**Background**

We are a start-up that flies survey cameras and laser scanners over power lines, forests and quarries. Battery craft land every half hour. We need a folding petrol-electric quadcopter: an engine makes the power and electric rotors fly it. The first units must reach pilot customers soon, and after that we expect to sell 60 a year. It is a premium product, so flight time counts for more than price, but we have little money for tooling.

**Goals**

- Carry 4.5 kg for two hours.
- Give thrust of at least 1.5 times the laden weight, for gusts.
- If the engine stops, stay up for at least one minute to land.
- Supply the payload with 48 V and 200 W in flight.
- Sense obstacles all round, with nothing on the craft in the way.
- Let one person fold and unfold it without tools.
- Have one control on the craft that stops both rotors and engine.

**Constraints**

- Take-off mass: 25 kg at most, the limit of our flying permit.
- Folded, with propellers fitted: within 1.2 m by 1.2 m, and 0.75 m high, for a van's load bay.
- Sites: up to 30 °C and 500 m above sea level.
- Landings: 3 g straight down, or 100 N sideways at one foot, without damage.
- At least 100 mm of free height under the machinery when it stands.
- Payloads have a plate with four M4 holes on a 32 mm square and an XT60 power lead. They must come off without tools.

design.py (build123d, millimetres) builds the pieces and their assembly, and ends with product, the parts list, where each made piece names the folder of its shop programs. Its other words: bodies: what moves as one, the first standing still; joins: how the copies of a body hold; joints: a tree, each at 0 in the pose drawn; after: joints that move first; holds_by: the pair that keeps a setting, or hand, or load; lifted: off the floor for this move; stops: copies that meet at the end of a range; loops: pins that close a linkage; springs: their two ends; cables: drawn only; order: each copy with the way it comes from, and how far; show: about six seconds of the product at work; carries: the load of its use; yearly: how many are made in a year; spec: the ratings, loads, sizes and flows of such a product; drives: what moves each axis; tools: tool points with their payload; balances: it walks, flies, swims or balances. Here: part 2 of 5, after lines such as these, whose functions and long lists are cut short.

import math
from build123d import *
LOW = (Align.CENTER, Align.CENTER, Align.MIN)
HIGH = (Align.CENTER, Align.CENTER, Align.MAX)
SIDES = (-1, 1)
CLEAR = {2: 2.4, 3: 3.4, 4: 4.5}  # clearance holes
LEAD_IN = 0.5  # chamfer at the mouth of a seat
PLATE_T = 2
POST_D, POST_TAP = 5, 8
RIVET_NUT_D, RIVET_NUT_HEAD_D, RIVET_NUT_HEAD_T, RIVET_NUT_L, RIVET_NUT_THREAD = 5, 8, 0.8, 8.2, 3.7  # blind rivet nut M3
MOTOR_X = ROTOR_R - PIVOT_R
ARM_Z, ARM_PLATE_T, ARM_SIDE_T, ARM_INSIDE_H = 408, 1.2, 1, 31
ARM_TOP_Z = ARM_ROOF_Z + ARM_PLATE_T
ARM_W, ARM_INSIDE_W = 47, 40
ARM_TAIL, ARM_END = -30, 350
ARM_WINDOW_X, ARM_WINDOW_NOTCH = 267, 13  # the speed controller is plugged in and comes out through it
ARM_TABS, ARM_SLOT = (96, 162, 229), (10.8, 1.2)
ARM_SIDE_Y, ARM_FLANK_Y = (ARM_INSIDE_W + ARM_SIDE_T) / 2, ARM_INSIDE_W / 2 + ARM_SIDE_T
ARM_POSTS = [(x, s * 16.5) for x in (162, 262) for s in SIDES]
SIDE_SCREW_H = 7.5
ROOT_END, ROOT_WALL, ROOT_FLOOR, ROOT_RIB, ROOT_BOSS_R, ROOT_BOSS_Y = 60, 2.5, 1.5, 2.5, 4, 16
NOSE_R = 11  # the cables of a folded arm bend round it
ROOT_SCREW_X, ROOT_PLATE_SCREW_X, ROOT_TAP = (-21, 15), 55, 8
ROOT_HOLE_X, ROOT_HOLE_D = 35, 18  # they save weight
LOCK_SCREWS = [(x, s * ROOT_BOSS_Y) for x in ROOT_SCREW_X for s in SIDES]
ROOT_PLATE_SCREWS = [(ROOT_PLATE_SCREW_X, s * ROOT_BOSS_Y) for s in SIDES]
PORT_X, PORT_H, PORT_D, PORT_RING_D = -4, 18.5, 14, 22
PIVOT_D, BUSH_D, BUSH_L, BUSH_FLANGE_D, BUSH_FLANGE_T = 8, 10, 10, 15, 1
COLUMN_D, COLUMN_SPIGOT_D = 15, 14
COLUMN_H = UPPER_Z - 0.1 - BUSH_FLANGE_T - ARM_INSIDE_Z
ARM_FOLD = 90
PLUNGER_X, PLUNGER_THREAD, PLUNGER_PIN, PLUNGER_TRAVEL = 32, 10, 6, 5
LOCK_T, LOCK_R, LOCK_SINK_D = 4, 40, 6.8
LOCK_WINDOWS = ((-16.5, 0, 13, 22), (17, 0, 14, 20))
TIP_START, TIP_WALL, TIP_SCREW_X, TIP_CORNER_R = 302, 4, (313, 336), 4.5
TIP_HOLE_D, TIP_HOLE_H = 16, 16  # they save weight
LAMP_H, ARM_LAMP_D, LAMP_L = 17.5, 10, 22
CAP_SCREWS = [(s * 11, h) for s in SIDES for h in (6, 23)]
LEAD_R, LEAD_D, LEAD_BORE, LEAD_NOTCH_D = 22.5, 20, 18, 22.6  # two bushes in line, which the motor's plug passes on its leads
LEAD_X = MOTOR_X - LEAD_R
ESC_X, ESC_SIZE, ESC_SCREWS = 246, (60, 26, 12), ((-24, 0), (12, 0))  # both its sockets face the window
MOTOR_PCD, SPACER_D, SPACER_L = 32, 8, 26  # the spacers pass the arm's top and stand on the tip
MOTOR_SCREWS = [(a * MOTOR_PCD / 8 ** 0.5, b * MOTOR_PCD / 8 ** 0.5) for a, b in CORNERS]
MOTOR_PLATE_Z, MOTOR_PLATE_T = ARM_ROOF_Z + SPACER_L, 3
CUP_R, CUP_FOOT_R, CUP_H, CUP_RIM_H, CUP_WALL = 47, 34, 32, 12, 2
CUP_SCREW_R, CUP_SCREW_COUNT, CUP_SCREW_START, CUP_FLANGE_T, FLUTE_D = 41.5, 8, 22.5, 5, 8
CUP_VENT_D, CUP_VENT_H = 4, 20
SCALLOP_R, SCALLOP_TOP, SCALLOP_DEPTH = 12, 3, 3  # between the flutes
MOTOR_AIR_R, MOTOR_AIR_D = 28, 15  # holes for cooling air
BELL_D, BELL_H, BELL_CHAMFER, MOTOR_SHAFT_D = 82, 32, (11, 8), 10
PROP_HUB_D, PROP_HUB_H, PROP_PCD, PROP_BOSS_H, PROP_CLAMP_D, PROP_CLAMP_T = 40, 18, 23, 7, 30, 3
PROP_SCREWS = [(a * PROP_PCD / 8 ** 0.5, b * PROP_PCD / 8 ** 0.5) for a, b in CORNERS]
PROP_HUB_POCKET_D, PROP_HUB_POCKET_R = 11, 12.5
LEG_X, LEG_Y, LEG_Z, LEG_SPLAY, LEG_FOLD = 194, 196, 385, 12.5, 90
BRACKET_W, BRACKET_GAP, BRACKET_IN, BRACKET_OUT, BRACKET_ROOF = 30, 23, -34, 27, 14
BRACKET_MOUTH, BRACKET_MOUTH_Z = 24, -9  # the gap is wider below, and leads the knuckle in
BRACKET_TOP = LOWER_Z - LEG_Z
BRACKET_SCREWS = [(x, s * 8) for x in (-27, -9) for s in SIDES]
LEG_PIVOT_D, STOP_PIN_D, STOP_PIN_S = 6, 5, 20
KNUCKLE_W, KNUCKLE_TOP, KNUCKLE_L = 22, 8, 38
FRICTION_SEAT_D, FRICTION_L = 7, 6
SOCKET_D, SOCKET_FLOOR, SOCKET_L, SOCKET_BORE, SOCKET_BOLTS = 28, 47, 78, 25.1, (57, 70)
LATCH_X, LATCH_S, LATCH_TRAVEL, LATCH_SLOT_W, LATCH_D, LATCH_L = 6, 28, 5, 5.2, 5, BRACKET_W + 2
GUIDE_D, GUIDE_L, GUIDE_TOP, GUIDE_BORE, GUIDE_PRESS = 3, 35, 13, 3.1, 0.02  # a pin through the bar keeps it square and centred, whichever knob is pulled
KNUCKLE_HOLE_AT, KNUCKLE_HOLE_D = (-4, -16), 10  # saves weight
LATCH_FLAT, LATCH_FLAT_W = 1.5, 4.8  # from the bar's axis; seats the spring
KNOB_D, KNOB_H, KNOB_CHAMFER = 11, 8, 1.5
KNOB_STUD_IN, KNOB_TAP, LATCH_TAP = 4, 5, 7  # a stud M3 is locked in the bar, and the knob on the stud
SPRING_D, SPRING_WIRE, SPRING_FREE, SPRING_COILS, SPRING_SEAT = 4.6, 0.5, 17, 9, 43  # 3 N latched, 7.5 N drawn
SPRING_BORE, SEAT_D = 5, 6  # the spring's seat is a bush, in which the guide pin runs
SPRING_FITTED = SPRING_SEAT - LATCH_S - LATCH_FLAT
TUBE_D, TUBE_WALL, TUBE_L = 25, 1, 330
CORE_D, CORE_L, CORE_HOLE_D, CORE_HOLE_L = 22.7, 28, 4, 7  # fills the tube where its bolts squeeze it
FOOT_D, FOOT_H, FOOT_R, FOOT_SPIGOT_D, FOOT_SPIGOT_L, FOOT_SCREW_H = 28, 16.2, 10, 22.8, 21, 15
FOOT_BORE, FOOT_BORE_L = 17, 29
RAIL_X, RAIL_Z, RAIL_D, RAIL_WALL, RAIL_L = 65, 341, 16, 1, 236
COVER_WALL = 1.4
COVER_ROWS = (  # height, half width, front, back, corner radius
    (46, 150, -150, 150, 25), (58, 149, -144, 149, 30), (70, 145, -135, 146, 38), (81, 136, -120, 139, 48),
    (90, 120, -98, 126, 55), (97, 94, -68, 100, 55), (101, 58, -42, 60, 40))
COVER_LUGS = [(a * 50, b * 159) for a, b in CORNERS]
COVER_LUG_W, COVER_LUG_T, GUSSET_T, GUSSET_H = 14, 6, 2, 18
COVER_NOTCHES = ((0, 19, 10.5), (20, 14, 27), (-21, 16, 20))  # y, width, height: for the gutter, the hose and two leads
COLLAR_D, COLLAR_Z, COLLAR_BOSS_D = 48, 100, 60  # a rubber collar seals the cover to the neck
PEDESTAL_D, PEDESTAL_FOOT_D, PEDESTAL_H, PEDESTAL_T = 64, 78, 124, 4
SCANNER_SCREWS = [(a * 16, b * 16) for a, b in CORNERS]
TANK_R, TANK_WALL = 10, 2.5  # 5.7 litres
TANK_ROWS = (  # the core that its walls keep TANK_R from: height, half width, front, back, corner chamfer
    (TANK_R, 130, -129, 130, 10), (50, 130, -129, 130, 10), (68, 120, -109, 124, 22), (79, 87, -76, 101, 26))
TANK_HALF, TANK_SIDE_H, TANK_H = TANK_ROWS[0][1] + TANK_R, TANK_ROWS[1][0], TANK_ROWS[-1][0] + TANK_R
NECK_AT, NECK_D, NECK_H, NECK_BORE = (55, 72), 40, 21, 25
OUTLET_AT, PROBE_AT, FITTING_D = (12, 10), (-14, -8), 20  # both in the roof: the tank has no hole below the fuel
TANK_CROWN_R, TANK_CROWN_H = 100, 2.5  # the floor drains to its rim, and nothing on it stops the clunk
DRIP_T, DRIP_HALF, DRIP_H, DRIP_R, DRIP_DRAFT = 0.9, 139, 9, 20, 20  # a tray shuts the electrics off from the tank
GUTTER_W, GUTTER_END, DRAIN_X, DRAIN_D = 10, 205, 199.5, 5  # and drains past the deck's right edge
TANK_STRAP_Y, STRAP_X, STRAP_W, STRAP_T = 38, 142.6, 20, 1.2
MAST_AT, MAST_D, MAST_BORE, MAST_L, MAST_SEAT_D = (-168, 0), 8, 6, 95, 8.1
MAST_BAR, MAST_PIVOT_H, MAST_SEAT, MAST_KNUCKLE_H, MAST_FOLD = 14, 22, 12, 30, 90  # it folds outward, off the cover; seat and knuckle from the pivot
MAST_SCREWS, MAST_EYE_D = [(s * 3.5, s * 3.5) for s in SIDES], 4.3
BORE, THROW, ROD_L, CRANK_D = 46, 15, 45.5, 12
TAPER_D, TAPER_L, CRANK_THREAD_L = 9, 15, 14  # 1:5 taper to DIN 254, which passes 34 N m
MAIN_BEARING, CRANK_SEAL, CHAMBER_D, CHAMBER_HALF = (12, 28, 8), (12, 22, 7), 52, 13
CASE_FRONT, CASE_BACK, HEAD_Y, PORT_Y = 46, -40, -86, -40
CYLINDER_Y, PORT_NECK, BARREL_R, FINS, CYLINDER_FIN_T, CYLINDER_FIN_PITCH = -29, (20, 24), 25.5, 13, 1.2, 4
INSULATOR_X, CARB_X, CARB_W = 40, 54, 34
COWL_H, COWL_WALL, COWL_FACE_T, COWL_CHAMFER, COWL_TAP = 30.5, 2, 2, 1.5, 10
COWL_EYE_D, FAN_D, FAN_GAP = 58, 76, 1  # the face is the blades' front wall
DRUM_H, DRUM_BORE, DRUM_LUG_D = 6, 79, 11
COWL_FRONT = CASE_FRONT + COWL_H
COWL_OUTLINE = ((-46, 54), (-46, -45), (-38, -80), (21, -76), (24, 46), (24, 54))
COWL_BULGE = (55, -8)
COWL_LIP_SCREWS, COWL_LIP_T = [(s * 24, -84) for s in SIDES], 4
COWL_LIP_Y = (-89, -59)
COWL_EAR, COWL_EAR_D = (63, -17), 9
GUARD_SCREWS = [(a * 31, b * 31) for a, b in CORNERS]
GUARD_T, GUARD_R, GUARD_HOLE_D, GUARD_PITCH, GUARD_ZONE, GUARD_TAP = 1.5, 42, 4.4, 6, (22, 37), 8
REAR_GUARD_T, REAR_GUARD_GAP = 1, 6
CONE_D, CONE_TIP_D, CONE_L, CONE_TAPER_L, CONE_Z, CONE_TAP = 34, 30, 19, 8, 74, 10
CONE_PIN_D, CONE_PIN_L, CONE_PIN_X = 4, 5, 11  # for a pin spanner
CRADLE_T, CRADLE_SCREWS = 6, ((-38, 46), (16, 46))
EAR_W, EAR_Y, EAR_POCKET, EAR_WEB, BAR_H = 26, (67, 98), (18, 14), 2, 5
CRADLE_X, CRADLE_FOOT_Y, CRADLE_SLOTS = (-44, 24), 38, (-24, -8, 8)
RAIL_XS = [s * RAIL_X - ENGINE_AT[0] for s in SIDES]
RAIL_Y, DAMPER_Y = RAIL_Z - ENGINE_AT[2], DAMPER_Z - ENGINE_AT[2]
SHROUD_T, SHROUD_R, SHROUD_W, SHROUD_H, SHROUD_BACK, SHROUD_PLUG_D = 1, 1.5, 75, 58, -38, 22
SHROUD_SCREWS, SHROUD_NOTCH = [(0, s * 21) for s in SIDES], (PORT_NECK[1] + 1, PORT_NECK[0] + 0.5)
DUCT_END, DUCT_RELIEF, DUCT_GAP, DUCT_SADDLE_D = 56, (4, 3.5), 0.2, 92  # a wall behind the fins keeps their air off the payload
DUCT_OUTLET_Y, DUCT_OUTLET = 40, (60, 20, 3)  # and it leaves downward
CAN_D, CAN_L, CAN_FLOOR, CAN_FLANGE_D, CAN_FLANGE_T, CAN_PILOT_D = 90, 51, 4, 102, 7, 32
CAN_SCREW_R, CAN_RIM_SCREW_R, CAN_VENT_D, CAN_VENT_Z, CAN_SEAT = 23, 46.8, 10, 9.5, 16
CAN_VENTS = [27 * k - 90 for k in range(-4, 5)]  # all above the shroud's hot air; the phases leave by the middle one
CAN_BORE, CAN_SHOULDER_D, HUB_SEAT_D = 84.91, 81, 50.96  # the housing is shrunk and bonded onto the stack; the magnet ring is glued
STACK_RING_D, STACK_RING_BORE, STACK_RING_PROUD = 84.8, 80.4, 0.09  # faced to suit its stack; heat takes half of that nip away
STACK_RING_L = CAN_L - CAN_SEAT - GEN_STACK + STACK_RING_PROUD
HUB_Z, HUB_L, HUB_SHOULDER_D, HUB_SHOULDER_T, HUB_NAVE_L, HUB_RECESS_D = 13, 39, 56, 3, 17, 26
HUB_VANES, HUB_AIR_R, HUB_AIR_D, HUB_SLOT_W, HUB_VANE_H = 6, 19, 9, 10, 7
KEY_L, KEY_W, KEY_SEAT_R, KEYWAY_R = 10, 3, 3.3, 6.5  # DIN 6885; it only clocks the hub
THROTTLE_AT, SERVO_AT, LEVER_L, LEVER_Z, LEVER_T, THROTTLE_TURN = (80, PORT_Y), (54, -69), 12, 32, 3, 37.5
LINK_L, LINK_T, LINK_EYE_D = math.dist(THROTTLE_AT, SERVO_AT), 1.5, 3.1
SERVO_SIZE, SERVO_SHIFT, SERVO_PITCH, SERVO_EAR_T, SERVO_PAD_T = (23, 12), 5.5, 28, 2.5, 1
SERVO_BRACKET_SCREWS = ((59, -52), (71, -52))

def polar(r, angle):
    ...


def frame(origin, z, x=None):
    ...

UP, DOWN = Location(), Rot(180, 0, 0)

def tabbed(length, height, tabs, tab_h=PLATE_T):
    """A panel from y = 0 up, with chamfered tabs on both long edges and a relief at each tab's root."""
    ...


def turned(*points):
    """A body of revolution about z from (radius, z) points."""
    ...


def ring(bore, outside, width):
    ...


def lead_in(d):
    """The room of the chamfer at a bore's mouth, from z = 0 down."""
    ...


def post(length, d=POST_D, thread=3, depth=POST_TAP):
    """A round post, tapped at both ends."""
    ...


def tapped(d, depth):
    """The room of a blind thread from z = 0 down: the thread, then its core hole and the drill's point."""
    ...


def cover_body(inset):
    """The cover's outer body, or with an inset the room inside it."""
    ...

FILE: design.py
def make_cover():
    crown, half = COVER_ROWS[-1][0], COVER_ROWS[0][1]
    with BuildPart() as cover:
        add(cover_body(0))
        with Locations((0, 0, crown - 1)):
            Cone(PEDESTAL_FOOT_D / 2, PEDESTAL_D / 2, PEDESTAL_H - crown + 1, align=LOW)
        with Locations((*NECK_AT, COLLAR_Z + PLATE_T)):
            Cylinder(COLLAR_BOSS_D / 2, 12, align=HIGH)
        with BuildSketch():
            for x, y in COVER_LUGS:
                with Locations((x, y - math.copysign(2.5, y))):
                    RectangleRounded(COVER_LUG_W, 16, 1)
        extrude(amount=COVER_LUG_T)
        for x, y in COVER_LUGS:
            wall, tip = math.copysign(half - 1, y), y + math.copysign(4, y)
            with BuildSketch(*[Plane.YZ.offset(x + s * (COVER_LUG_W - GUSSET_T) / 2) for s in SIDES]):
                Polygon((wall, COVER_LUG_T), (tip, COVER_LUG_T), (wall, GUSSET_H), align=None)
            extrude(amount=GUSSET_T / 2, both=True)
        add(cover_body(COVER_WALL), mode=Mode.SUBTRACT)
        with Locations((0, 0, crown - 3)):
            Cone(PEDESTAL_FOOT_D / 2 - COVER_WALL, PEDESTAL_D / 2 - COVER_WALL, PEDESTAL_H - PEDESTAL_T - crown + 3, align=LOW, mode=Mode.SUBTRACT)
        Hole(6)  # the scanner's lead
        with Locations(*COVER_LUGS, *SCANNER_SCREWS):
            Hole(CLEAR[3] / 2)
        with Locations(*COVER_LUGS):
            Cylinder(RIVET_NUT_HEAD_D / 2 + 0.3, RIVET_NUT_HEAD_T, align=LOW, mode=Mode.SUBTRACT)
        with Locations(NECK_AT):
            Cylinder(COLLAR_BOSS_D / 2 - COVER_WALL, COLLAR_Z, align=LOW, mode=Mode.SUBTRACT)
            Hole(COLLAR_D / 2)
        with BuildSketch(Plane.YZ.offset(half)):
            for y, width, height in COVER_NOTCHES:
                with Locations((y, 0)):
                    RectangleRounded(width, 2 * height, 2)
        extrude(amount=-2 * COVER_WALL, mode=Mode.SUBTRACT)
    return cover.part


def tank_body(inset):
    """The tank's outer body, or with an inset the room inside it."""
    with BuildPart() as crown:
        with BuildSketch(Plane.XZ):
            with BuildLine():
                arc = TangentArc((0, inset + TANK_CROWN_H), (TANK_CROWN_R, inset), tangent=(1, 0))
                Polyline(arc @ 1, (TANK_CROWN_R, inset - 1), (0, inset - 1), arc @ 0)
            make_face()
        revolve(axis=Axis.Z)
    with BuildPart() as body:
        for z, half, front, back, corner in TANK_ROWS:
            with BuildSketch(Plane.XY.offset(z)) as sketch:
                with Locations((0, (front + back) / 2)):
                    Rectangle(2 * half, back - front)
                chamfer(sketch.vertices(), corner)
        loft(ruled=True)
        offset(amount=TANK_R - inset, kind=Kind.ARC)
        add(crown.part, mode=Mode.SUBTRACT)
        with Locations((*NECK_AT, TANK_H - TANK_R)):
            Cylinder(NECK_D / 2 - inset, TANK_R + NECK_H - inset, align=LOW)
        fillet(body.edges().group_by(Axis.Z)[-1], 6 - inset)
        fillet(body.edges().filter_by(GeomType.CIRCLE).filter_by_position(Axis.Z, TANK_H - inset - 0.1, TANK_H - inset + 0.1), 3 + inset)
    return body.part


def make_tank():
    with BuildPart() as tank:
        add(tank_body(0))
        add(tank_body(TANK_WALL), mode=Mode.SUBTRACT)
        with Locations((*NECK_AT, TANK_H + NECK_H)):
            Hole(NECK_BORE / 2, 2 * TANK_WALL)
        with Locations((*OUTLET_AT, TANK_H), (*PROBE_AT, TANK_H)):
            Hole(FITTING_D / 2, 2 * TANK_WALL)
    return tank.part


def drip_tray_body(inset, height=DRIP_H):
    """The tray's outer body with its gutter, or with an inset the room inside it."""
    with BuildSketch() as plan:
        RectangleRounded(2 * DRIP_HALF, 2 * DRIP_HALF, DRIP_R)
        SlotCenterPoint((GUTTER_END / 2, 0), (GUTTER_END - GUTTER_W / 2, 0), GUTTER_W)
        fillet(plan.vertices().filter_by(lambda v: abs(v.X - DRIP_HALF) < 0.01 and abs(v.Y) < GUTTER_W), 7)
        if inset:
            offset(amount=-inset * math.tan(math.radians(45 - DRIP_DRAFT / 2)))
    with BuildPart() as body:
        extrude(Pos(0, 0, inset) * plan.sketch, amount=height - inset, taper=-DRIP_DRAFT)
        fillet(body.edges().group_by(Axis.Z)[0], 2 - inset)
    return body.part


def make_drip_tray():
    with BuildPart() as tray:
        add(drip_tray_body(0))
        add(drip_tray_body(DRIP_T), mode=Mode.SUBTRACT)
        with Locations((DRAIN_X, 0)):
            Hole(DRAIN_D / 2)
    return tray.part


def make_tank_strap():
    """A webbing loop drawn tight round tank, tray and deck; y = 0 is the deck's top."""
    half = [(x, z + DRIP_T) for z, x, *_ in TANK_ROWS]
    flank = ((STRAP_X, -PLATE_T), (STRAP_X, DRIP_H + 1), (TANK_HALF, TANK_SIDE_H + DRIP_T + 0.7))
    with BuildSketch() as bundle:
        Polygon(*half, *[(-x, y) for x, y in half[::-1]], align=None)
        offset(amount=TANK_R)
        Polygon(*flank, *[(-x, y) for x, y in flank[::-1]], align=None)
    with BuildPart() as band:
        with BuildSketch():
            add(bundle.sketch)
            offset(amount=STRAP_T)
            add(bundle.sketch, mode=Mode.SUBTRACT)
        extrude(amount=STRAP_W / 2, both=True)
    return band.part


def make_mast_foot():
    """Its lug is one half of a lap hinge; the knuckle's shoulder meets the lug's top upright, and its side when folded."""
    r = MAST_BAR / 2
    with BuildPart() as foot:
        Box(MAST_BAR, MAST_BAR, MAST_PIVOT_H + r, align=LOW)
        fillet(foot.edges().filter_by(Axis.Y).group_by(Axis.Z)[-1].sort_by(Axis.X)[0], r)
        with Locations((0, 0, MAST_PIVOT_H - r - 0.5)):
            Box(MAST_BAR, r, MAST_BAR + 1, align=(Align.CENTER, Align.MIN, Align.MIN), mode=Mode.SUBTRACT)
        with Locations((0, 0, MAST_PIVOT_H)):
            Cylinder(4 / 2, MAST_BAR, rotation=(90, 0, 0), mode=Mode.SUBTRACT)  # M4
        with Locations(*[Pos(p) * DOWN for p in MAST_SCREWS]):
            add(tapped(3, POST_TAP), mode=Mode.SUBTRACT)
    return foot.part


def make_mast_knuckle():
    """z = 0 is the hinge's axis."""
    r, seat = MAST_BAR / 2, MAST_SEAT_D / 2
    with BuildPart() as knuckle:
        Box(MAST_BAR, MAST_BAR, MAST_KNUCKLE_H, align=LOW)
        Cylinder(r, MAST_BAR, rotation=(90, 0, 0))
        Box(MAST_BAR, r, MAST_BAR, align=(Align.CENTER, Align.MAX, Align.CENTER), mode=Mode.SUBTRACT)
        Cylinder(MAST_EYE_D / 2, MAST_BAR, rotation=(90, 0, 0), mode=Mode.SUBTRACT)
        add(turned((0, MAST_SEAT - 0.6 * seat), (seat, MAST_SEAT), (seat, MAST_KNUCKLE_H - LEAD_IN), (seat + LEAD_IN, MAST_KNUCKLE_H), (0, MAST_KNUCKLE_H)), mode=Mode.SUBTRACT)
    return knuckle.part


def make_mast():
    return ring(MAST_BORE, MAST_D, MAST_L)


# ---------------------------------------------------------------- arms

def arm_plate():
    """The outline that the arm's floor and top share, with the slots for its sides."""
    with BuildSketch() as sketch:
        with Locations((ARM_TAIL, 0)):
            RectangleRounded(ARM_END + PLATE_T - ARM_TAIL, ARM_W, 2, align=(Align.MIN, Align.CENTER))
        with Locations(*[(x, s * ARM_SIDE_Y) for x in ARM_TABS for s in SIDES]):
            SlotOverall(*ARM_SLOT, mode=Mode.SUBTRACT)
        with Locations(*ARM_POSTS, *ROOT_PLATE_SCREWS):
            Circle(CLEAR[3] / 2, mode=Mode.SUBTRACT)
    return sketch.sketch


def make_arm_floor():
    half = ARM_INSIDE_W / 2 - TIP_WALL
    with BuildSketch() as window:
        edge = ((ARM_WINDOW_X + ARM_WINDOW_NOTCH, -half), (ARM_END - TIP_WALL, -half))
        Polygon((ARM_WINDOW_X, 0), *edge, *[(x, -y) for x, y in edge[::-1]], align=None)
        fillet(window.vertices(), TIP_CORNER_R)
    with BuildPart() as floor:
        with BuildSketch():
            add(arm_plate())
            add(window.sketch, mode=Mode.SUBTRACT)
        extrude(amount=ARM_PLATE_T)
        Hole(BUSH_D / 2 + 0.1)
        with Locations(*[(ESC_X + x, y) for x, y in ESC_SCREWS]):
            Hole(CLEAR[3] / 2)
    return floor.part


def make_arm_top():
    with BuildPart() as top:
        extrude(arm_plate(), amount=ARM_PLATE_T)
        Hole(COLUMN_SPIGOT_D / 2 + 0.1)
        with Locations((LEAD_X, 0)):
            Hole(LEAD_D / 2)
        with Locations(*LOCK_SCREWS):
            Hole(CLEAR[3] / 2)
        with Locations(*[(MOTOR_X + x, y) for x, y in MOTOR_SCREWS]):
            Hole(SPACER_D / 2 + 0.3)
    return top.part


def make_arm_side():
    middle = (ARM_TAIL + ARM_END) / 2
    with BuildPart() as side:
        with BuildSketch():
            with Locations((middle, 0)):
                add(tabbed(ARM_END - ARM_TAIL, ARM_INSIDE_H, [x - middle for x in ARM_TABS], ARM_PLATE_T))
        extrude(amount=ARM_SIDE_T)
        with Locations(*[(x, SIDE_SCREW_H) for x in ROOT_SCREW_X + TIP_SCREW_X]):
            Hole(CLEAR[3] / 2)
    return side.part


def make_ported_side():
    with BuildPart() as side:
        add(make_arm_side())
        with Locations((PORT_X, PORT_H)):
            Hole(PORT_D / 2)
    return side.part


def make_end_cap():
    with BuildPart() as cap:
        with BuildSketch():
            Rectangle(2 * ARM_FLANK_Y, ARM_INSIDE_H, align=(Align.CENTER, Align.MIN))
        extrude(amount=PLATE_T)
        with Locations((0, LAMP_H)):
            Hole(ARM_LAMP_D / 2 + 0.1)
        with Locations(*CAP_SCREWS):
            Hole(CLEAR[3] / 2)
    return cap.part


def make_arm_post():
    return post(ARM_INSIDE_H)


def make_arm_root():
    """A trough whose cables pass the pivot's column; one wall curls round at the tail."""
    length, half = ROOT_END - ARM_TAIL, ARM_INSIDE_W / 2
    nose = (ARM_TAIL, half - NOSE_R)
    with BuildPart() as root:
        with BuildSketch():
            with Locations(*[(ARM_TAIL, s * (half - ROOT_WALL / 2)) for s in SIDES]):
                Rectangle(length, ROOT_WALL, align=(Align.MIN, Align.CENTER))
            with Locations(*[(x, y + math.copysign(ROOT_BOSS_R / 2, y)) for x, y in LOCK_SCREWS + ROOT_PLATE_SCREWS]):
                Rectangle(2 * ROOT_BOSS_R, ROOT_BOSS_R)
            with Locations(*LOCK_SCREWS, *ROOT_PLATE_SCREWS):
                Circle(ROOT_BOSS_R)
            Circle(COLUMN_D / 2)
            SlotCenterPoint((10, 0), (35, 0), ROOT_RIB)
            SlotArc(CenterArc(nose, NOSE_R - ROOT_WALL / 2, 90, 180, mode=Mode.PRIVATE), ROOT_WALL)
            offset(amount=4.5)  # rounds the inside corners for the cutter
            offset(amount=-4.5)
        extrude(amount=ARM_INSIDE_H)
        with BuildSketch() as floor:
            with Locations((ARM_TAIL, 0)):
                Rectangle(length, ARM_INSIDE_W, align=(Align.MIN, Align.CENTER))
            with Locations(nose):
                Circle(NOSE_R)
            fillet(floor.vertices().sort_by_distance((ARM_TAIL, half - 2 * NOSE_R))[0], 8.5)
        extrude(amount=ROOT_FLOOR)
        Cylinder(COLUMN_SPIGOT_D / 2 - 0.02, COLUMN_H, align=LOW)
        chamfer(root.edges().group_by(Axis.Z)[-1], LEAD_IN)
        Hole(BUSH_D / 2)
        with Locations(Pos(0, 0, COLUMN_H), DOWN):
            add(lead_in(BUSH_D), mode=Mode.SUBTRACT)
        with Locations(*[Pos(x, y, ARM_INSIDE_H) for x, y in LOCK_SCREWS + ROOT_PLATE_SCREWS], *[Pos(p) * DOWN for p in ROOT_PLATE_SCREWS]):
            add(tapped(3, ROOT_TAP), mode=Mode.SUBTRACT)
        with Locations(*[frame((x, s * half, SIDE_SCREW_H), (0, s, 0)) for x in ROOT_SCREW_X for s in SIDES]):
            Cylinder(3 / 2, 2 * ROOT_BOSS_R + 1, align=HIGH, mode=Mode.SUBTRACT)
        with Locations(frame((PORT_X, -half, PORT_H), (0, -1, 0))):
            Cylinder(PORT_D / 2, ROOT_WALL + 3, align=HIGH, mode=Mode.SUBTRACT)
        with Locations(*[frame((ROOT_HOLE_X, s * half, ARM_INSIDE_H / 2), (0, s, 0)) for s in SIDES]):
            Cylinder(ROOT_HOLE_D / 2, ROOT_WALL + 3, align=HIGH, mode=Mode.SUBTRACT)
    return root.part


def make_lock_plate():
    """The quadrant in whose holes the plunger holds the arm out, or folded."""
    holes = [polar(PLUNGER_X, a) for a in (0, -ARM_FOLD)]
    with BuildPart() as plate:
        with BuildSketch() as sketch:
            with BuildLine():
                rim = CenterArc((0, 0), LOCK_R, -ARM_FOLD - 15, ARM_FOLD + 30)
                Polyline(rim @ 1, (22, 22), (-27, 22), (-27, -22), rim @ 0)
            make_face()
            fillet(sketch.vertices(), 4)
            for x, y, w, h in LOCK_WINDOWS:
                with Locations((x, y)):
                    RectangleRounded(w, h, 4, mode=Mode.SUBTRACT)
        extrude(amount=LOCK_T)
        Hole(COLUMN_SPIGOT_D / 2)
        with Locations(*holes):
            Hole(PLUNGER_PIN / 2)
        with Locations(*[(x, y, LOCK_T) for x, y in holes]):
            add(lead_in(PLUNGER_PIN), mode=Mode.SUBTRACT)
        with Locations(*[(x, y, LOCK_T) for x, y in LOCK_SCREWS]):
            CounterSinkHole(CLEAR[3] / 2, LOCK_SINK_D / 2, counter_sink_angle=90)  # ISO 10642 M3
    return plate.part


def make_arm_tip():
    """The motor's seat: open below and toward the body; z = 0 lies on the arm's floor."""
    length, half = ARM_END - TIP_START, ARM_INSIDE_W / 2
    with BuildPart() as tip:
        with Locations((TIP_START - MOTOR_X, 0)):
            Box(length, ARM_INSIDE_W, ARM_INSIDE_H, align=(Align.MIN, Align.CENTER, Align.MIN))
        with BuildSketch():
            with Locations((ARM_END - MOTOR_X - TIP_WALL, 0)):
                RectangleRounded(length + 10, ARM_INSIDE_W - 2 * TIP_WALL, TIP_CORNER_R, align=(Align.MAX, Align.CENTER))
        extrude(amount=ARM_INSIDE_H - TIP_WALL, mode=Mode.SUBTRACT)
        with Locations(*MOTOR_SCREWS):
            Hole(CLEAR[4] / 2)
        with Locations((-LEAD_R, 0)):
            Hole(LEAD_NOTCH_D / 2)  # round the bush's flange
        Hole(TIP_HOLE_D / 2)
        with Locations((0, 0, TIP_HOLE_H)):
            Cylinder(TIP_HOLE_D / 2, ARM_INSIDE_W, rotation=(90, 0, 0), mode=Mode.SUBTRACT)
        with Locations(*[frame((x - MOTOR_X, s * half, SIDE_SCREW_H), (0, s, 0)) for x in TIP_SCREW_X for s in SIDES],
                       *[frame((ARM_END - MOTOR_X, y, h), (1, 0, 0)) for y, h in CAP_SCREWS]):
            Cylinder(3 / 2, TIP_WALL + 1, align=HIGH, mode=Mode.SUBTRACT)
        with Locations(frame((ARM_END - MOTOR_X, 0, LAMP_H), (1, 0, 0))):
            Cylinder(ARM_LAMP_D / 2 + 0.1, TIP_WALL, align=HIGH, mode=Mode.SUBTRACT)
    return tip.part


def make_motor_spacer():
    return ring(CLEAR[4], SPACER_D, SPACER_L)


def make_motor_plate():
    with BuildPart() as plate:
        Cylinder(CUP_R, MOTOR_PLATE_T, align=LOW)
        Hole(8)
        with PolarLocations(MOTOR_AIR_R, 7, -135, 315):
            Hole(MOTOR_AIR_D / 2)
        with Locations((-LEAD_R, 0)):
            Hole(LEAD_D / 2)
        with Locations(*MOTOR_SCREWS):
            Hole(CLEAR[4] / 2)
        with PolarLocations(CUP_SCREW_R, CUP_SCREW_COUNT, CUP_SCREW_START):
            Hole(3 / 2)  # M3
    return plate.part


def scallops(inset):
    """The hollows between the cup's flutes, which come to a point under its rim."""
    top, foot = Vector(CUP_R, 0, -SCALLOP_TOP), Vector(CUP_FOOT_R - SCALLOP_DEPTH, 0, -CUP_H)
    along = (top - foot).normalized()
    with BuildPart() as body:
        with PolarLocations(0, CUP_SCREW_COUNT, CUP_SCREW_START + 180 / CUP_SCREW_COUNT):
            with Locations(frame((top + foot) / 2 + Vector(along.Z, 0, -along.X) * SCALLOP_R, along)):
                Cylinder(SCALLOP_R + inset, 1.6 * CUP_H)
    return body.part


def make_motor_cup():
    """The fluted bowl under a motor; it hangs from z = 0 and straddles the arm."""
    outside = ((0, 0), (0, -CUP_H), (CUP_FOOT_R, -CUP_H), (CUP_R, -CUP_RIM_H), (CUP_R, 0))
    with BuildPart() as room:
        add(turned((0, 0), (0, -CUP_H), (CUP_FOOT_R - CUP_WALL - 0.4, -CUP_H), (CUP_R - CUP_WALL, -CUP_RIM_H + 0.6), (CUP_R - CUP_WALL, 0)))
        with BuildSketch():
            with PolarLocations(CUP_SCREW_R + 3, CUP_SCREW_COUNT, CUP_SCREW_START):
                SlotCenterToCenter(6, FLUTE_D + 2 * CUP_WALL)
        extrude(amount=-CUP_H, mode=Mode.SUBTRACT)
        add(scallops(CUP_WALL), mode=Mode.SUBTRACT)
    with BuildPart() as cup:
        add(turned(*outside))
        add(scallops(0), mode=Mode.SUBTRACT)
        add(room.part, mode=Mode.SUBTRACT)
        with PolarLocations(CUP_SCREW_R, CUP_SCREW_COUNT, CUP_SCREW_START):
            Hole(CLEAR[3] / 2)
        with BuildSketch(Plane.XY.offset(-CUP_FLANGE_T)):
            with PolarLocations(CUP_SCREW_R + 3, CUP_SCREW_COUNT, CUP_SCREW_START):
                SlotCenterToCenter(6, FLUTE_D)
        extrude(amount=-CUP_H, mode=Mode.SUBTRACT)
        with Locations((0, 0, -CUP_VENT_H)):
            with PolarLocations(CUP_SCREW_R - FLUTE_D / 2, CUP_SCREW_COUNT, CUP_SCREW_START):
                Cylinder(CUP_VENT_D / 2, 4 * CUP_WALL, rotation=(0, 90, 0), mode=Mode.SUBTRACT)
        with Locations((0, 0, ARM_TOP_Z - MOTOR_PLATE_Z + 0.3)):
            Box(2 * CUP_R, ARM_W + 0.8, CUP_H, align=HIGH, mode=Mode.SUBTRACT)
    return cup.part


def make_propeller_hub():
    with BuildPart() as hub:
        Cylinder(PROP_HUB_D / 2, PROP_HUB_H, align=LOW)
        chamfer(hub.edges().filter_by(GeomType.CIRCLE), 0.5)
        Hole(MOTOR_SHAFT_D / 2)
        with Locations(Pos(0, 0, PROP_HUB_H), DOWN):
            add(lead_in(MOTOR_SHAFT_D), mode=Mode.SUBTRACT)
        with Locations(*PROP_SCREWS):
            Hole(CLEAR[3] / 2)
        with PolarLocations(PROP_HUB_POCKET_R, 4):
            Hole(PROP_HUB_POCKET_D / 2)
    return hub.part


def make_propeller_clamp():
    with BuildPart() as clamp:
        Cylinder(PROP_CLAMP_D / 2, PROP_CLAMP_T, align=LOW)
        Hole(MOTOR_SHAFT_D / 2)
        with Locations(*PROP_SCREWS):
            Hole(CLEAR[3] / 2)
    return clamp.part

# ---------------------------------------------------------------- legs

def on_leg(across, down):
    """A point of the standing leg, as (x, z) in the bracket."""
    c, s = polar(1, LEG_SPLAY)
    return across * c + down * s, across * s - down * c


def make_leg_bracket():
    sweep = math.hypot(LATCH_X, LATCH_S) + 2  # the cheeks' edge, which the drawn latch passes
    lug_x, stop = BRACKET_IN + 4, on_leg((KNUCKLE_W + STOP_PIN_D) / 2, STOP_PIN_S)
    c, s = polar(1, LEG_FOLD - LEG_SPLAY - 90)
    lug_z = (KNUCKLE_W / 2 - lug_x * s) / c  # the folded leg lies against the lug
    with BuildPart() as bracket:
        with BuildSketch(Plane.XZ) as sketch:
            with BuildLine():
                edge = CenterArc((0, 0), sweep, -95, 37)
                Polyline(edge @ 1, (BRACKET_OUT - 5, -32), (BRACKET_OUT, -32), (BRACKET_OUT, BRACKET_TOP), (BRACKET_IN, BRACKET_TOP), (BRACKET_IN, lug_z + 4),
                         (lug_x, lug_z), (lug_x + 7, lug_z + 4), (lug_x + 10, BRACKET_ROOF), (-11, BRACKET_ROOF), (-11, -22), edge @ 0)
            make_face()
            fillet([v for v in sketch.vertices() if abs(v.Y - BRACKET_ROOF) < 0.01], 3.5)
            fillet(sketch.vertices().sort_by_distance(edge @ 1)[0], 2.5)
            SlotCenterPoint(on_leg(LATCH_X, LATCH_S + 5), on_leg(LATCH_X, LATCH_S - 1.5), LATCH_SLOT_W, mode=Mode.SUBTRACT)
            with Locations((18, 1)):
                SlotOverall(19, 8, rotation=90, mode=Mode.SUBTRACT)
            with Locations((-1, -16)):
                SlotOverall(15, 8, rotation=90, mode=Mode.SUBTRACT)
            Circle(LEG_PIVOT_D / 2, mode=Mode.SUBTRACT)
            with Locations(stop):
                Circle(STOP_PIN_D / 2, mode=Mode.SUBTRACT)
        extrude(amount=BRACKET_W / 2, both=True)
        with Locations((-16, 0, BRACKET_ROOF)):
            Box(50, BRACKET_GAP, 50, align=(Align.MIN, Align.CENTER, Align.MAX), mode=Mode.SUBTRACT)
        with BuildSketch(Plane.YZ.offset(-16)) as mouth:
            with Locations((0, BRACKET_MOUTH_Z)):
                Rectangle(BRACKET_MOUTH, 30, align=(Align.CENTER, Align.MAX))
            chamfer(mouth.vertices().group_by(Axis.Y)[-1], (BRACKET_MOUTH - BRACKET_GAP) / 2)
        extrude(amount=50, mode=Mode.SUBTRACT)
        for d, (x, z) in ((LEG_PIVOT_D, (0, 0)), (STOP_PIN_D, stop)):
            with Locations(*[frame((x, s * BRACKET_W / 2, z), (0, s, 0)) for s in SIDES]):
                add(lead_in(d), mode=Mode.SUBTRACT)
        with Locations(*BRACKET_SCREWS):
            Hole(4 / 2)  # M4
    return bracket.part


def make_leg_socket():
    r, seat = SOCKET_D / 2, SOCKET_BORE / 2
    with BuildPart() as socket:
        add(turned((0, KNUCKLE_TOP), (0, -SOCKET_FLOOR), (seat, -SOCKET_FLOOR), (seat, -SOCKET_L + 0.4), (seat + 0.4, -SOCKET_L), (r, -SOCKET_L),
                   (r, KNUCKLE_TOP - 2), (r - 2, KNUCKLE_TOP)))
        with BuildSketch(Plane.XY.offset(-KNUCKLE_L)):
            Circle(r + 1)
            Rectangle(KNUCKLE_W, KNUCKLE_W, mode=Mode.SUBTRACT)
        extrude(amount=KNUCKLE_L + KNUCKLE_TOP, mode=Mode.SUBTRACT)
        with BuildSketch(Plane.XZ):
            Circle(FRICTION_SEAT_D / 2)
            with Locations((LATCH_X, -LATCH_S - LATCH_TRAVEL / 2)):
                SlotCenterToCenter(LATCH_TRAVEL, LATCH_SLOT_W, rotation=90)
            with Locations(*[(0, -s) for s in SOCKET_BOLTS]):
                Circle(CLEAR[3] / 2)
            with Locations(KNUCKLE_HOLE_AT):
                Circle(KNUCKLE_HOLE_D / 2)
        extrude(amount=r, both=True, mode=Mode.SUBTRACT)
        with Locations(*[frame((0, s * KNUCKLE_W / 2, 0), (0, s, 0)) for s in SIDES]):
            add(lead_in(FRICTION_SEAT_D), mode=Mode.SUBTRACT)
        for d, end in ((SEAT_D, SPRING_SEAT), (SPRING_BORE, LATCH_S), (GUIDE_BORE, GUIDE_TOP - 1)):
            with Locations((LATCH_X, 0)):
                add(turned((0, -SOCKET_FLOOR), (d / 2, -SOCKET_FLOOR), (d / 2, -end), (0, 0.3 * d - end)), mode=Mode.SUBTRACT)
    return socket.part


def make_latch_bar():
    with BuildPart() as bar:
        add(post(LATCH_L, LATCH_D, 3, LATCH_TAP))
        with Locations((0, -LATCH_FLAT, LATCH_L / 2)):
            Box(LATCH_D + 1, LATCH_D, LATCH_FLAT_W, align=(Align.CENTER, Align.MAX, Align.CENTER), mode=Mode.SUBTRACT)
        with Locations((0, 0, LATCH_L / 2)):
            Cylinder((GUIDE_D - GUIDE_PRESS) / 2, LATCH_D, rotation=(90, 0, 0), mode=Mode.SUBTRACT)
    return bar.part


def make_latch_knob():
    with BuildPart() as knob:
        Cylinder(KNOB_D / 2, KNOB_H, align=LOW)
        chamfer(knob.edges().filter_by(GeomType.CIRCLE), KNOB_CHAMFER)
        with Locations(DOWN):
            add(tapped(3, KNOB_TAP), mode=Mode.SUBTRACT)
    return knob.part


def make_latch_spring():
    return ring(SPRING_D - 2 * SPRING_WIRE, SPRING_D, SPRING_FITTED)


def tube_holes():
    """Places of the holes from the tube's lower end: (z, through both walls)."""
    return [(TUBE_L + SOCKET_FLOOR - s, True) for s in SOCKET_BOLTS] + [(FOOT_SCREW_H, False)]


def make_leg_tube():
    with BuildPart() as tube:
        add(ring(TUBE_D - 2 * TUBE_WALL, TUBE_D, TUBE_L))
        for z, through in tube_holes():
            with Locations(frame((0, -TUBE_D / 2, z), (0, -1, 0))):
                Cylinder(CLEAR[3] / 2, TUBE_D if through else TUBE_D / 2, align=HIGH, mode=Mode.SUBTRACT)
    return tube.part


def make_tube_core():
    """z = 0 is its upper end, under the socket's floor; it backs the latch spring's seat, and has room for the guide pin either way round."""
    with BuildPart() as core:
        Cylinder(CORE_D / 2, CORE_L, align=HIGH)
        chamfer(core.edges().group_by(Axis.Z)[-1], LEAD_IN)
        with Locations(*[(0, 0, SOCKET_FLOOR - s) for s in SOCKET_BOLTS]):
            Cylinder(CLEAR[3] / 2, CORE_D, rotation=(90, 0, 0), mode=Mode.SUBTRACT)
        with Locations(*[(s * LATCH_X, 0) for s in SIDES]):
            r = CORE_HOLE_D / 2
            add(turned((0, 0), (0, -CORE_HOLE_L - 0.6 * r), (r, -CORE_HOLE_L), (r, 0)), mode=Mode.SUBTRACT)
    return core.part


def make_foot():
    """z = 0 is the shoulder under the tube."""
    spigot, bore, floor = FOOT_SPIGOT_D / 2, FOOT_BORE / 2, FOOT_SPIGOT_L - FOOT_BORE_L
    with BuildPart() as foot:
        Cylinder(FOOT_D / 2, FOOT_H, align=HIGH)
        fillet(foot.edges().group_by(Axis.Z)[0], FOOT_R)
        add(turned((0, 0), (spigot, 0), (spigot, FOOT_SPIGOT_L - 1), (spigot - 1, FOOT_SPIGOT_L), (0, FOOT_SPIGOT_L)))
        add(turned((0, FOOT_SPIGOT_L), (0, floor - 0.36 * bore), (bore, floor), (bore, FOOT_SPIGOT_L)), mode=Mode.SUBTRACT)
        with Locations(frame((0, 0, FOOT_SCREW_H), (0, -1, 0))):
            Cylinder(3 / 2, FOOT_D, align=LOW, mode=Mode.SUBTRACT)  # M3
    return foot.part



def cowl_outline():
    with BuildSketch() as sketch:
        with BuildLine():
            Polyline(*COWL_OUTLINE[4:], *COWL_OUTLINE[:4])
            ThreePointArc(COWL_OUTLINE[3], COWL_BULGE, COWL_OUTLINE[4])
        make_face()
        fillet(sketch.vertices().filter_by_position(Axis.Y, -90, -70), 12)
        fillet(sketch.vertices().group_by(Axis.Y)[-1], 4)
        with Locations(GUARD_SCREWS[0]):
            Circle(DRUM_LUG_D / 2 + 3)
        offset(amount=5.5)  # rounds the inside corners for the cutter
        offset(amount=-5.5)
    return sketch.sketch


def cowl_ear():
    with BuildSketch() as sketch:
        SlotCenterPoint((COWL_EAR[0] - 6, COWL_EAR[1]), COWL_EAR, COWL_EAR_D)
    return sketch.sketch


def guard_outline():
    with BuildSketch() as sketch:
        Circle(GUARD_R)
        for p in GUARD_SCREWS[:2]:
            SlotCenterPoint((0, 0), p, DRUM_LUG_D)
        offset(amount=5.5)
        offset(amount=-5.5)
    return sketch.sketch


def make_fan_cowl():
    """The volute round the flywheel's fan; open at z = 0, where it blows back into the shroud."""
    with BuildSketch() as room:
        add(cowl_outline())
        offset(amount=-COWL_WALL)
        with Locations(*GUARD_SCREWS, *CRADLE_SCREWS):
            Circle(4.5, mode=Mode.SUBTRACT)
        offset(amount=-5.5)  # rounds the inside corners for the cutter
        offset(amount=5.5)
    with BuildPart() as cowl:
        extrude(cowl_outline(), amount=COWL_H)
        chamfer(cowl.edges().group_by(Axis.Z)[-1], COWL_CHAMFER)
        extrude(Pos(0, 0, COWL_H) * guard_outline(), amount=DRUM_H)
        with BuildSketch():
            add(cowl_outline())
            with Locations((0, sum(COWL_LIP_Y) / 2)):
                RectangleRounded(SHROUD_W, COWL_LIP_Y[1] - COWL_LIP_Y[0], 4)
            add(cowl_ear())
            offset(amount=5.5)
            offset(amount=-5.5)
        extrude(amount=COWL_LIP_T)
        extrude(room.sketch, amount=COWL_H - COWL_FACE_T, mode=Mode.SUBTRACT)
        with Locations((0, 0, COWL_H + DRUM_H)):
            CounterBoreHole(COWL_EYE_D / 2, DRUM_BORE / 2, DRUM_H)
        with Locations(*GUARD_SCREWS):
            Hole(CLEAR[4] / 2)
        with Locations(*COWL_LIP_SCREWS, COWL_EAR):
            Hole(CLEAR[3] / 2)
        with Locations(*[(x, y, COWL_H) for x, y in CRADLE_SCREWS]):
            add(tapped(4, COWL_TAP), mode=Mode.SUBTRACT)
    return cowl.part


def staggered(pitch, inner, outer):
    """The places of a perforation's holes between two radii."""
    rows = [((i + j % 2 / 2) * pitch, j * pitch * math.sin(math.pi / 3)) for i in range(-8, 9) for j in range(-8, 9)]
    return [p for p in rows if inner <= math.hypot(*p) < outer]


def make_rear_guard():
    """It stands off the cradle: it keeps fingers from the generator's hub, and turns its air aside, away from the payload."""
    with BuildPart() as guard:
        Cylinder(CAN_FLANGE_D / 2, REAR_GUARD_T, align=LOW)
        with PolarLocations(CAN_RIM_SCREW_R, 4, 45):
            Hole(CLEAR[3] / 2)
    return guard.part


def make_fan_guard():
    with BuildPart() as guard:
        with BuildSketch():
            add(guard_outline())
            Circle(CONE_D / 2 + 1.5, mode=Mode.SUBTRACT)
            with Locations(*GUARD_SCREWS):
                Circle(CLEAR[4] / 2, mode=Mode.SUBTRACT)
            with Locations(*staggered(GUARD_PITCH, *GUARD_ZONE)):
                Circle(GUARD_HOLE_D / 2, mode=Mode.SUBTRACT)
        extrude(amount=GUARD_T)
    return guard.part


def make_starter_cone():
    """The keyed flywheel's nut. An outside starter's rubber cup turns it clockwise, which tightens it; thread locker holds it against the firing jerks."""
    with BuildPart() as cone:
        add(turned((0, 0), (CONE_D / 2, 0), (CONE_D / 2, CONE_L - CONE_TAPER_L), (CONE_TIP_D / 2, CONE_L), (0, CONE_L)))
        with Locations(DOWN):
            add(tapped(8, CONE_TAP), mode=Mode.SUBTRACT)
        with Locations(*[(s * CONE_PIN_X, 0, CONE_L) for s in SIDES]):
            r = CONE_PIN_D / 2
            add(turned((0, 0), (0, -CONE_PIN_L - 0.6 * r), (r, -CONE_PIN_L), (r, 0)), mode=Mode.SUBTRACT)
    return cone.part


def cradle(web, windows):
    """A bar under both rails with an ear for each damper, and the web that reaches down to the engine."""
    with BuildPart() as body:
        with BuildSketch():
            with Locations((sum(RAIL_XS) / 2, EAR_Y[0])):
                Rectangle(2 * RAIL_X, BAR_H, align=(Align.CENTER, Align.MIN))
            with Locations(*[(x, EAR_Y[0]) for x in RAIL_XS]):
                RectangleRounded(EAR_W, EAR_Y[1] - EAR_Y[0], 1.5, align=(Align.CENTER, Align.MIN))
            add(web)
            offset(amount=2.5)  # rounds the inside corners for the cutter
            offset(amount=-2.5)
            add(windows, mode=Mode.SUBTRACT)
            with Locations(*[(x, RAIL_Y) for x in RAIL_XS]):
                Circle(RAIL_D / 2 + 2, mode=Mode.SUBTRACT)
            with Locations(*[(x, DAMPER_Y) for x in RAIL_XS]):
                Circle(CLEAR[4] / 2, mode=Mode.SUBTRACT)
        extrude(amount=CRADLE_T)
    return body.part


def ear_pockets():
    with BuildSketch() as sketch:
        with Locations(*[(x, DAMPER_Y) for x in RAIL_XS]):
            RectangleRounded(*EAR_POCKET, 2.5)
    return sketch.sketch


def make_front_cradle():
    with BuildSketch() as web:
        with Locations((CRADLE_X[0], CRADLE_FOOT_Y)):
            RectangleRounded(CRADLE_X[1] - CRADLE_X[0], EAR_Y[0] + BAR_H - CRADLE_FOOT_Y, 3, align=(Align.MIN, Align.MIN))
    with BuildSketch() as windows:
        Circle(GUARD_R + 1)
        with Locations(*[(x, EAR_Y[0] - 7) for x in CRADLE_SLOTS]):
            RectangleRounded(9, 11, 3)
        with Locations(*CRADLE_SCREWS):
            Circle(CLEAR[4] / 2)
    with BuildPart() as body:
        add(cradle(web.sketch, windows.sketch))
        extrude(Pos(0, 0, EAR_WEB) * ear_pockets(), amount=CRADLE_T, mode=Mode.SUBTRACT)
    return body.part


def make_rear_cradle():
    """It is screwed to the rim of the generator's housing."""
    with BuildSketch() as web:
        Circle(CAN_FLANGE_D / 2)
        Polygon((-44, 20), (44, 20), (44, EAR_Y[0] + 1), (-44, EAR_Y[0] + 1), align=None)
    with BuildSketch() as windows:
        Circle(CAN_FLANGE_D / 2 - 11)
        with Locations(*[(s * 21, 56) for s in SIDES]):
            RectangleRounded(34, 18, 5)
        with PolarLocations(CAN_RIM_SCREW_R, 4, 45):
            Circle(CLEAR[3] / 2)
    with BuildPart() as body:
        add(cradle(web.sketch, windows.sketch))
        extrude(ear_pockets(), amount=CRADLE_T - EAR_WEB, mode=Mode.SUBTRACT)
    return body.part


def make_cylinder_shroud():
    """A U round the cylinder's fins, shut behind by a wall that hugs the generator; y runs along the crank, z = 0 is its underside."""
    bend, (relief, relief_h) = SHROUD_R + SHROUD_T, DUCT_RELIEF
    with BuildPart() as wall:
        with BuildSketch(Plane.YZ) as side:
            with Locations((DUCT_END, 0)):
                Rectangle(relief, SHROUD_H, align=(Align.MAX, Align.MIN))
            fillet(side.vertices().sort_by_distance((DUCT_END, 0))[0], bend)
            with Locations((DUCT_END - SHROUD_T, SHROUD_T)):
                RectangleRounded(2 * relief, 2 * SHROUD_H, SHROUD_R, align=(Align.MAX, Align.MIN), mode=Mode.SUBTRACT)
        extrude(amount=SHROUD_W / 2 - SHROUD_T - DUCT_GAP, both=True)
        with Locations((0, DUCT_END, SHROUD_T - HEAD_Y)):
            Cylinder(DUCT_SADDLE_D / 2, 2 * relief, rotation=(90, 0, 0), mode=Mode.SUBTRACT)
    with BuildPart() as shroud:
        with BuildSketch(Plane.XZ.offset(-DUCT_END)) as sketch:
            Rectangle(SHROUD_W, SHROUD_H, align=(Align.CENTER, Align.MIN))
            fillet(sketch.vertices().group_by(Axis.Y)[0], bend)
            with Locations((0, SHROUD_T)):
                RectangleRounded(SHROUD_W - 2 * SHROUD_T, 2 * SHROUD_H, SHROUD_R, align=(Align.CENTER, Align.MIN), mode=Mode.SUBTRACT)
        extrude(amount=CASE_FRONT + DUCT_END)
        with Locations((0, DUCT_END)):
            Box(SHROUD_W, relief, relief_h, align=(Align.CENTER, Align.MAX, Align.MIN), mode=Mode.SUBTRACT)
        add(wall.part)
        with Locations(*[(s * (SHROUD_W - relief) / 2, DUCT_END) for s in SIDES]):
            Box(relief, relief, relief_h, align=(Align.CENTER, Align.MAX, Align.MIN), mode=Mode.SUBTRACT)
        with Locations((0, 0, SHROUD_H)):
            Box(2 * SHROUD_W, *SHROUD_NOTCH, align=HIGH, mode=Mode.SUBTRACT)  # for the inlet and the exhaust
        with BuildSketch():
            with Locations((0, DUCT_OUTLET_Y)):
                RectangleRounded(*DUCT_OUTLET)
        extrude(amount=SHROUD_T, mode=Mode.SUBTRACT)
        Hole(SHROUD_PLUG_D / 2)
        with Locations(*SHROUD_SCREWS):
            Hole(CLEAR[4] / 2)
    return shroud.part


def make_stack_ring():
    """The rear cradle presses it onto the stack's back iron, and the stack onto the housing's shoulder."""
    r, bore = STACK_RING_D / 2, STACK_RING_BORE / 2
    return turned((bore, 0), (r - LEAD_IN, 0), (r, LEAD_IN), (r, STACK_RING_L), (bore, STACK_RING_L))


def make_generator_housing():
    """z = 0 lies on the crankcase."""
    r, bore, flange, inner = CAN_D / 2, CAN_BORE / 2, CAN_FLANGE_D / 2, CAN_SHOULDER_D / 2
    with BuildPart() as housing:
        add(turned((CAN_PILOT_D / 2, 0), (r - 0.5, 0), (r, 0.5), (r, CAN_L - CAN_FLANGE_T), (flange, CAN_L - CAN_FLANGE_T), (flange, CAN_L), (bore + 0.5, CAN_L),
                   (bore, CAN_L - 0.5), (bore, CAN_SEAT), (inner, CAN_SEAT), (inner, CAN_FLOOR), (CAN_PILOT_D / 2, CAN_FLOOR)))
        with PolarLocations(CAN_SCREW_R, 4, 45):
            Hole(CLEAR[4] / 2)
        with Locations((0, 0, CAN_L)):
            with PolarLocations(CAN_RIM_SCREW_R, 4, 45):
                Cylinder(3 / 2, CAN_FLANGE_T, align=HIGH, mode=Mode.SUBTRACT)  # M3
        with Locations(*[Rot(0, 0, angle) * Pos(inner, 0, CAN_VENT_Z) for angle in CAN_VENTS]):
            Cylinder(CAN_VENT_D / 2, 12, rotation=(0, 90, 0), mode=Mode.SUBTRACT)
    return housing.part


def make_generator_hub():
    """Carries the magnet ring on the crank's taper; the slots in its end are a fan for the windings."""
    seat = HUB_SEAT_D / 2
    with BuildPart() as hub:
        add(turned((CRANK_D / 2, 0), (HUB_SHOULDER_D / 2, 0), (HUB_SHOULDER_D / 2, HUB_SHOULDER_T), (seat, HUB_SHOULDER_T), (seat, HUB_L - 0.5), (seat - 0.5, HUB_L),
                   (HUB_RECESS_D / 2, HUB_L), (HUB_RECESS_D / 2, HUB_NAVE_L), (TAPER_D / 2, HUB_NAVE_L), (TAPER_D / 2, TAPER_L)))
        with Locations(DOWN):
            add(lead_in(CRANK_D), mode=Mode.SUBTRACT)
        Box(KEYWAY_R, KEY_W, HUB_NAVE_L, align=(Align.MIN, Align.CENTER, Align.MIN), mode=Mode.SUBTRACT)
        with PolarLocations(HUB_AIR_R, HUB_VANES):
            Hole(HUB_AIR_D / 2)
            with Locations((0, 0, HUB_L)):
                Box(20, HUB_SLOT_W, HUB_VANE_H, align=HIGH, mode=Mode.SUBTRACT)
    return hub.part


def servo_screws():
    return [(SERVO_AT[0] + SERVO_SHIFT + s * SERVO_PITCH / 2, SERVO_AT[1]) for s in SIDES]


def make_servo_bracket():
    x, y = SERVO_AT[0] + SERVO_SHIFT, SERVO_AT[1]
    with BuildPart() as bracket:
        with BuildSketch():
            with Locations((x, y)):
                RectangleRounded(SERVO_PITCH + 8, SERVO_SIZE[1] + 8, 3)
            (left, top), (right, _) = SERVO_BRACKET_SCREWS
            with Locations(((left + right) / 2, top + 4.5)):
                RectangleRounded(right - left + 9, top + 4.5 - y, 3, align=(Align.CENTER, Align.MAX))
            with Locations((x, y)):
                Rectangle(SERVO_SIZE[0] + 0.6, SERVO_SIZE[1] + 1, mode=Mode.SUBTRACT)
        extrude(amount=PLATE_T)
        with Locations(*SERVO_BRACKET_SCREWS):
            Hole(CLEAR[3] / 2)
        with Locations(*servo_screws()):
            Hole(2 / 2)  # M2
    return bracket.part


def make_throttle_link():
    with BuildPart() as link:
        with BuildSketch():
            SlotCenterPoint((LINK_L / 2, 0), (0, 0), 7)
        extrude(amount=LINK_T)
        with Locations((0, 0), (LINK_L, 0)):
            Hole(LINK_EYE_D / 2)
    return link.part


# ---------------------------------------------------------------- bought: engine, generator and servo

def along_x(x, y=PORT_Y, z=0):
    return frame((x, y, z), (1, 0, 0), (0, 1, 0))


def down_cylinder(y):
    return frame((0, y, 0), (0, -1, 0), (1, 0, 0))


def make_crankcase():
    """With the fan's back wall and the generator's flange."""
    with BuildPart() as case:
        with Locations((0, 0, CASE_BACK)):
            Cylinder(-CYLINDER_Y, CASE_FRONT - CASE_BACK, align=LOW)
            Cylinder(CAN_PILOT_D / 2 - 0.02, 3, align=HIGH)
        with BuildSketch(Plane.XY.offset(CASE_FRONT)):
            add(cowl_outline())
            add(cowl_ear())
            with Locations((0, CYLINDER_Y)):
                Rectangle(SHROUD_W + 0.6, 80, align=(Align.CENTER, Align.MAX), mode=Mode.SUBTRACT)
        extrude(amount=-4)
        with Locations(*[(x, y, CASE_FRONT) for x, y in GUARD_SCREWS[:2]]):
            Cylinder(4, GUARD_TAP, align=HIGH)
        with Locations(down_cylinder(CYLINDER_Y)):
            Cylinder(BARREL_R + 2, 12, align=HIGH)
        with Locations((-34, 22, 0)):
            Box(24, 6, 40, align=(Align.CENTER, Align.MIN, Align.CENTER))  # the ignition's foot
        with Locations((-26, 12, 0)):
            Box(10, 12, 40, align=(Align.CENTER, Align.MIN, Align.CENTER))
        for d, half in ((CHAMBER_D, CHAMBER_HALF), (MAIN_BEARING[1], CHAMBER_HALF + MAIN_BEARING[2]), (CRANK_SEAL[1], CHAMBER_HALF + MAIN_BEARING[2] + CRANK_SEAL[2]), (14, 60)):
            Cylinder(d / 2, 2 * half, mode=Mode.SUBTRACT)
        with Locations(down_cylinder(-22)):
            Cylinder(BORE / 2, 10, align=LOW, mode=Mode.SUBTRACT)
        add(thread_rooms(crankcase_threads()), mode=Mode.SUBTRACT)
    return case.part


def make_cylinder():
    """With its fins, its two port necks, and the plate at its foot that shuts the shroud."""
    width, foot = SHROUD_W - 2 * SHROUD_T - 0.6, -CYLINDER_Y
    with BuildPart() as cylinder:
        with Locations(down_cylinder(0)):
            add(turned((0, foot), (BARREL_R, foot), (BARREL_R, 77), (12, 82), (12, -HEAD_Y), (0, -HEAD_Y)))
        with Locations((0, CYLINDER_Y, SHROUD_BACK)):
            Box(width, 2, CASE_FRONT - SHROUD_BACK, align=(Align.CENTER, Align.MAX, Align.MIN))
        with Locations(*[(0, HEAD_Y + CYLINDER_FIN_PITCH * (k + 1), 0) for k in range(FINS)]):
            Box(width, CYLINDER_FIN_T, -2 * SHROUD_BACK, align=(Align.CENTER, Align.MAX, Align.CENTER))
        with Locations(*[(x, HEAD_Y, CASE_FRONT) for x, y in COWL_LIP_SCREWS]):
            Box(7, CYLINDER_FIN_PITCH + 1, 12, align=(Align.CENTER, Align.MIN, Align.MAX))
        with Locations(*[(x, CYLINDER_Y, CASE_FRONT) for x, y in GUARD_SCREWS[2:]]):
            Box(7, 6, GUARD_TAP, align=(Align.CENTER, Align.MAX, Align.MAX))
        with Locations(*[(x, HEAD_Y, z) for x, z in SHROUD_SCREWS]):
            Box(8, 10, 10, align=(Align.CENTER, Align.MIN, Align.CENTER))
        with Locations((-44, CYLINDER_Y, 0)):
            Box(44 + INSULATOR_X, *PORT_NECK, align=(Align.MIN, Align.MAX, Align.CENTER))
        with Locations(down_cylinder(0)):
            add(turned((0, foot), (BORE / 2, foot), (BORE / 2, 74), (10, 78), (5, 78), (5, -HEAD_Y), (0, -HEAD_Y)), mode=Mode.SUBTRACT)
        with Locations(along_x(-44)):
            Cylinder(7, 44 + INSULATOR_X, align=LOW, mode=Mode.SUBTRACT)
        add(thread_rooms(cylinder_threads()), mode=Mode.SUBTRACT)
    return cylinder.part


def make_heat_insulator():
    with BuildPart() as block:
        with Locations(along_x(INSULATOR_X)):
            Box(22, 30, CARB_X - INSULATOR_X, align=LOW)
            Cylinder(7, CARB_X - INSULATOR_X, align=LOW, mode=Mode.SUBTRACT)
    return block.part


def crankcase_threads():
    """Size, depth and mouth of each tapped hole."""
    return [*[(4, GUARD_TAP, Pos(x, y, CASE_FRONT)) for x, y in GUARD_SCREWS[:2]], *[(4, 10, Pos(*polar(CAN_SCREW_R, 45 + 90 * k), CASE_BACK) * DOWN) for k in range(4)],
            (3, 4, Pos(*COWL_EAR, CASE_FRONT))]


def cylinder_threads():
    return [*[(4, GUARD_TAP, Pos(x, y, CASE_FRONT)) for x, y in GUARD_SCREWS[2:]], *[(3, 8, Pos(x, y, CASE_FRONT)) for x, y in COWL_LIP_SCREWS],
            *[(4, 7, frame((x, HEAD_Y, z), (0, -1, 0))) for x, z in SHROUD_SCREWS]]


def carburettor_threads():
    return [(3, 6, Pos(x, y, CARB_W / 2)) for x, y in SERVO_BRACKET_SCREWS]


def thread_rooms(threads):
    with BuildPart() as rooms:
        for d, depth, mouth in threads:
            with Locations(mouth):
                Cylinder(d / 2, depth, align=HIGH)
    return rooms.part


def make_crankshaft():
    """The pin points to +x."""
    r, hub = CRANK_D / 2 - 0.005, CASE_BACK - HUB_Z
    with BuildPart() as crank:
        add(turned((0, hub - TAPER_L - CRANK_THREAD_L), (4, hub - TAPER_L - CRANK_THREAD_L), (4, hub - TAPER_L), (TAPER_D / 2 - 0.005, hub - TAPER_L),
                   (r, hub), (r, CONE_Z - 1), (4, CONE_Z - 1), (4, CONE_Z + CONE_TAP - 1), (0, CONE_Z + CONE_TAP - 1)))
        Cylinder(23, 2 * CHAMBER_HALF - 1)
        Cylinder(8, 2 * CHAMBER_HALF)
        Cylinder(24, 10, mode=Mode.SUBTRACT)
        with Locations((THROW, 0)):
            Cylinder(6, 10)
        with BuildSketch(Plane.YZ.offset(KEY_SEAT_R)):
            with Locations((0, hub - TAPER_L / 2)):
                SlotOverall(KEY_L, KEY_W, rotation=90)
        extrude(amount=KEY_W, mode=Mode.SUBTRACT)
    return crank.part


def make_flywheel():
    start = CASE_FRONT + 2
    with BuildPart() as wheel:
        with Locations((0, 0, start)):
            Cylinder(FAN_D / 2, 9, align=LOW)
            Cylinder(CONE_D / 2, CONE_Z - start, align=LOW)
            with PolarLocations(30, 16):
                Box(15, 1.6, COWL_FRONT - COWL_FACE_T - FAN_GAP - start, rotation=(0, 0, 20), align=LOW)
        Hole(CRANK_D / 2, 2 * CONE_Z)
    return wheel.part


def make_connecting_rod():
    with BuildPart() as rod:
        with BuildSketch():
            Circle(10)
            Rectangle(ROD_L, 8, align=(Align.MIN, Align.CENTER))
            with Locations((ROD_L, 0)):
                Circle(7)
                Circle(4.53, mode=Mode.SUBTRACT)
            Circle(6.03, mode=Mode.SUBTRACT)
        extrude(amount=4.8, both=True)
    return rod.part


def make_piston():
    """z points to the head from the gudgeon pin, which lies along y."""
    with BuildPart() as piston:
        with Locations((0, 0, -6)):
            Cylinder(BORE / 2 - 0.03, 19, align=LOW)
            Box(28, 10, 15, align=LOW, mode=Mode.SUBTRACT)
        with Locations((0, 0, 9.5)):
            add(ring(BORE - 1, BORE, 1), mode=Mode.SUBTRACT)
        Cylinder(4.5, 12, rotation=(90, 0, 0))
    return piston.part


def make_spark_plug():
    """M10 x 1; z = 0 is its seat."""
    with BuildPart() as plug:
        add(turned((0, -8), (5, -8), (5, 0), (8, 0), (8, 1.5), (7, 1.5), (7, 3), (8, 3), (8, 4.5), (7, 4.5), (7, 13), (7.5, 13.5), (7.5, 16), (6.5, 17), (0, 17)))
        with BuildSketch(Plane.XY.offset(6)):
            RegularPolygon(8, 6, major_radius=False)
        extrude(amount=6)
    return plug.part


def make_plug_insulator():
    ribs = [p for z in (22, 25, 28) for p in ((4, z), (3.4, z + 0.6), (3.4, z + 1.2))]
    return turned((0, 17), (4, 17), *ribs, (1.8, 31), (1.8, 39), (0, 39))
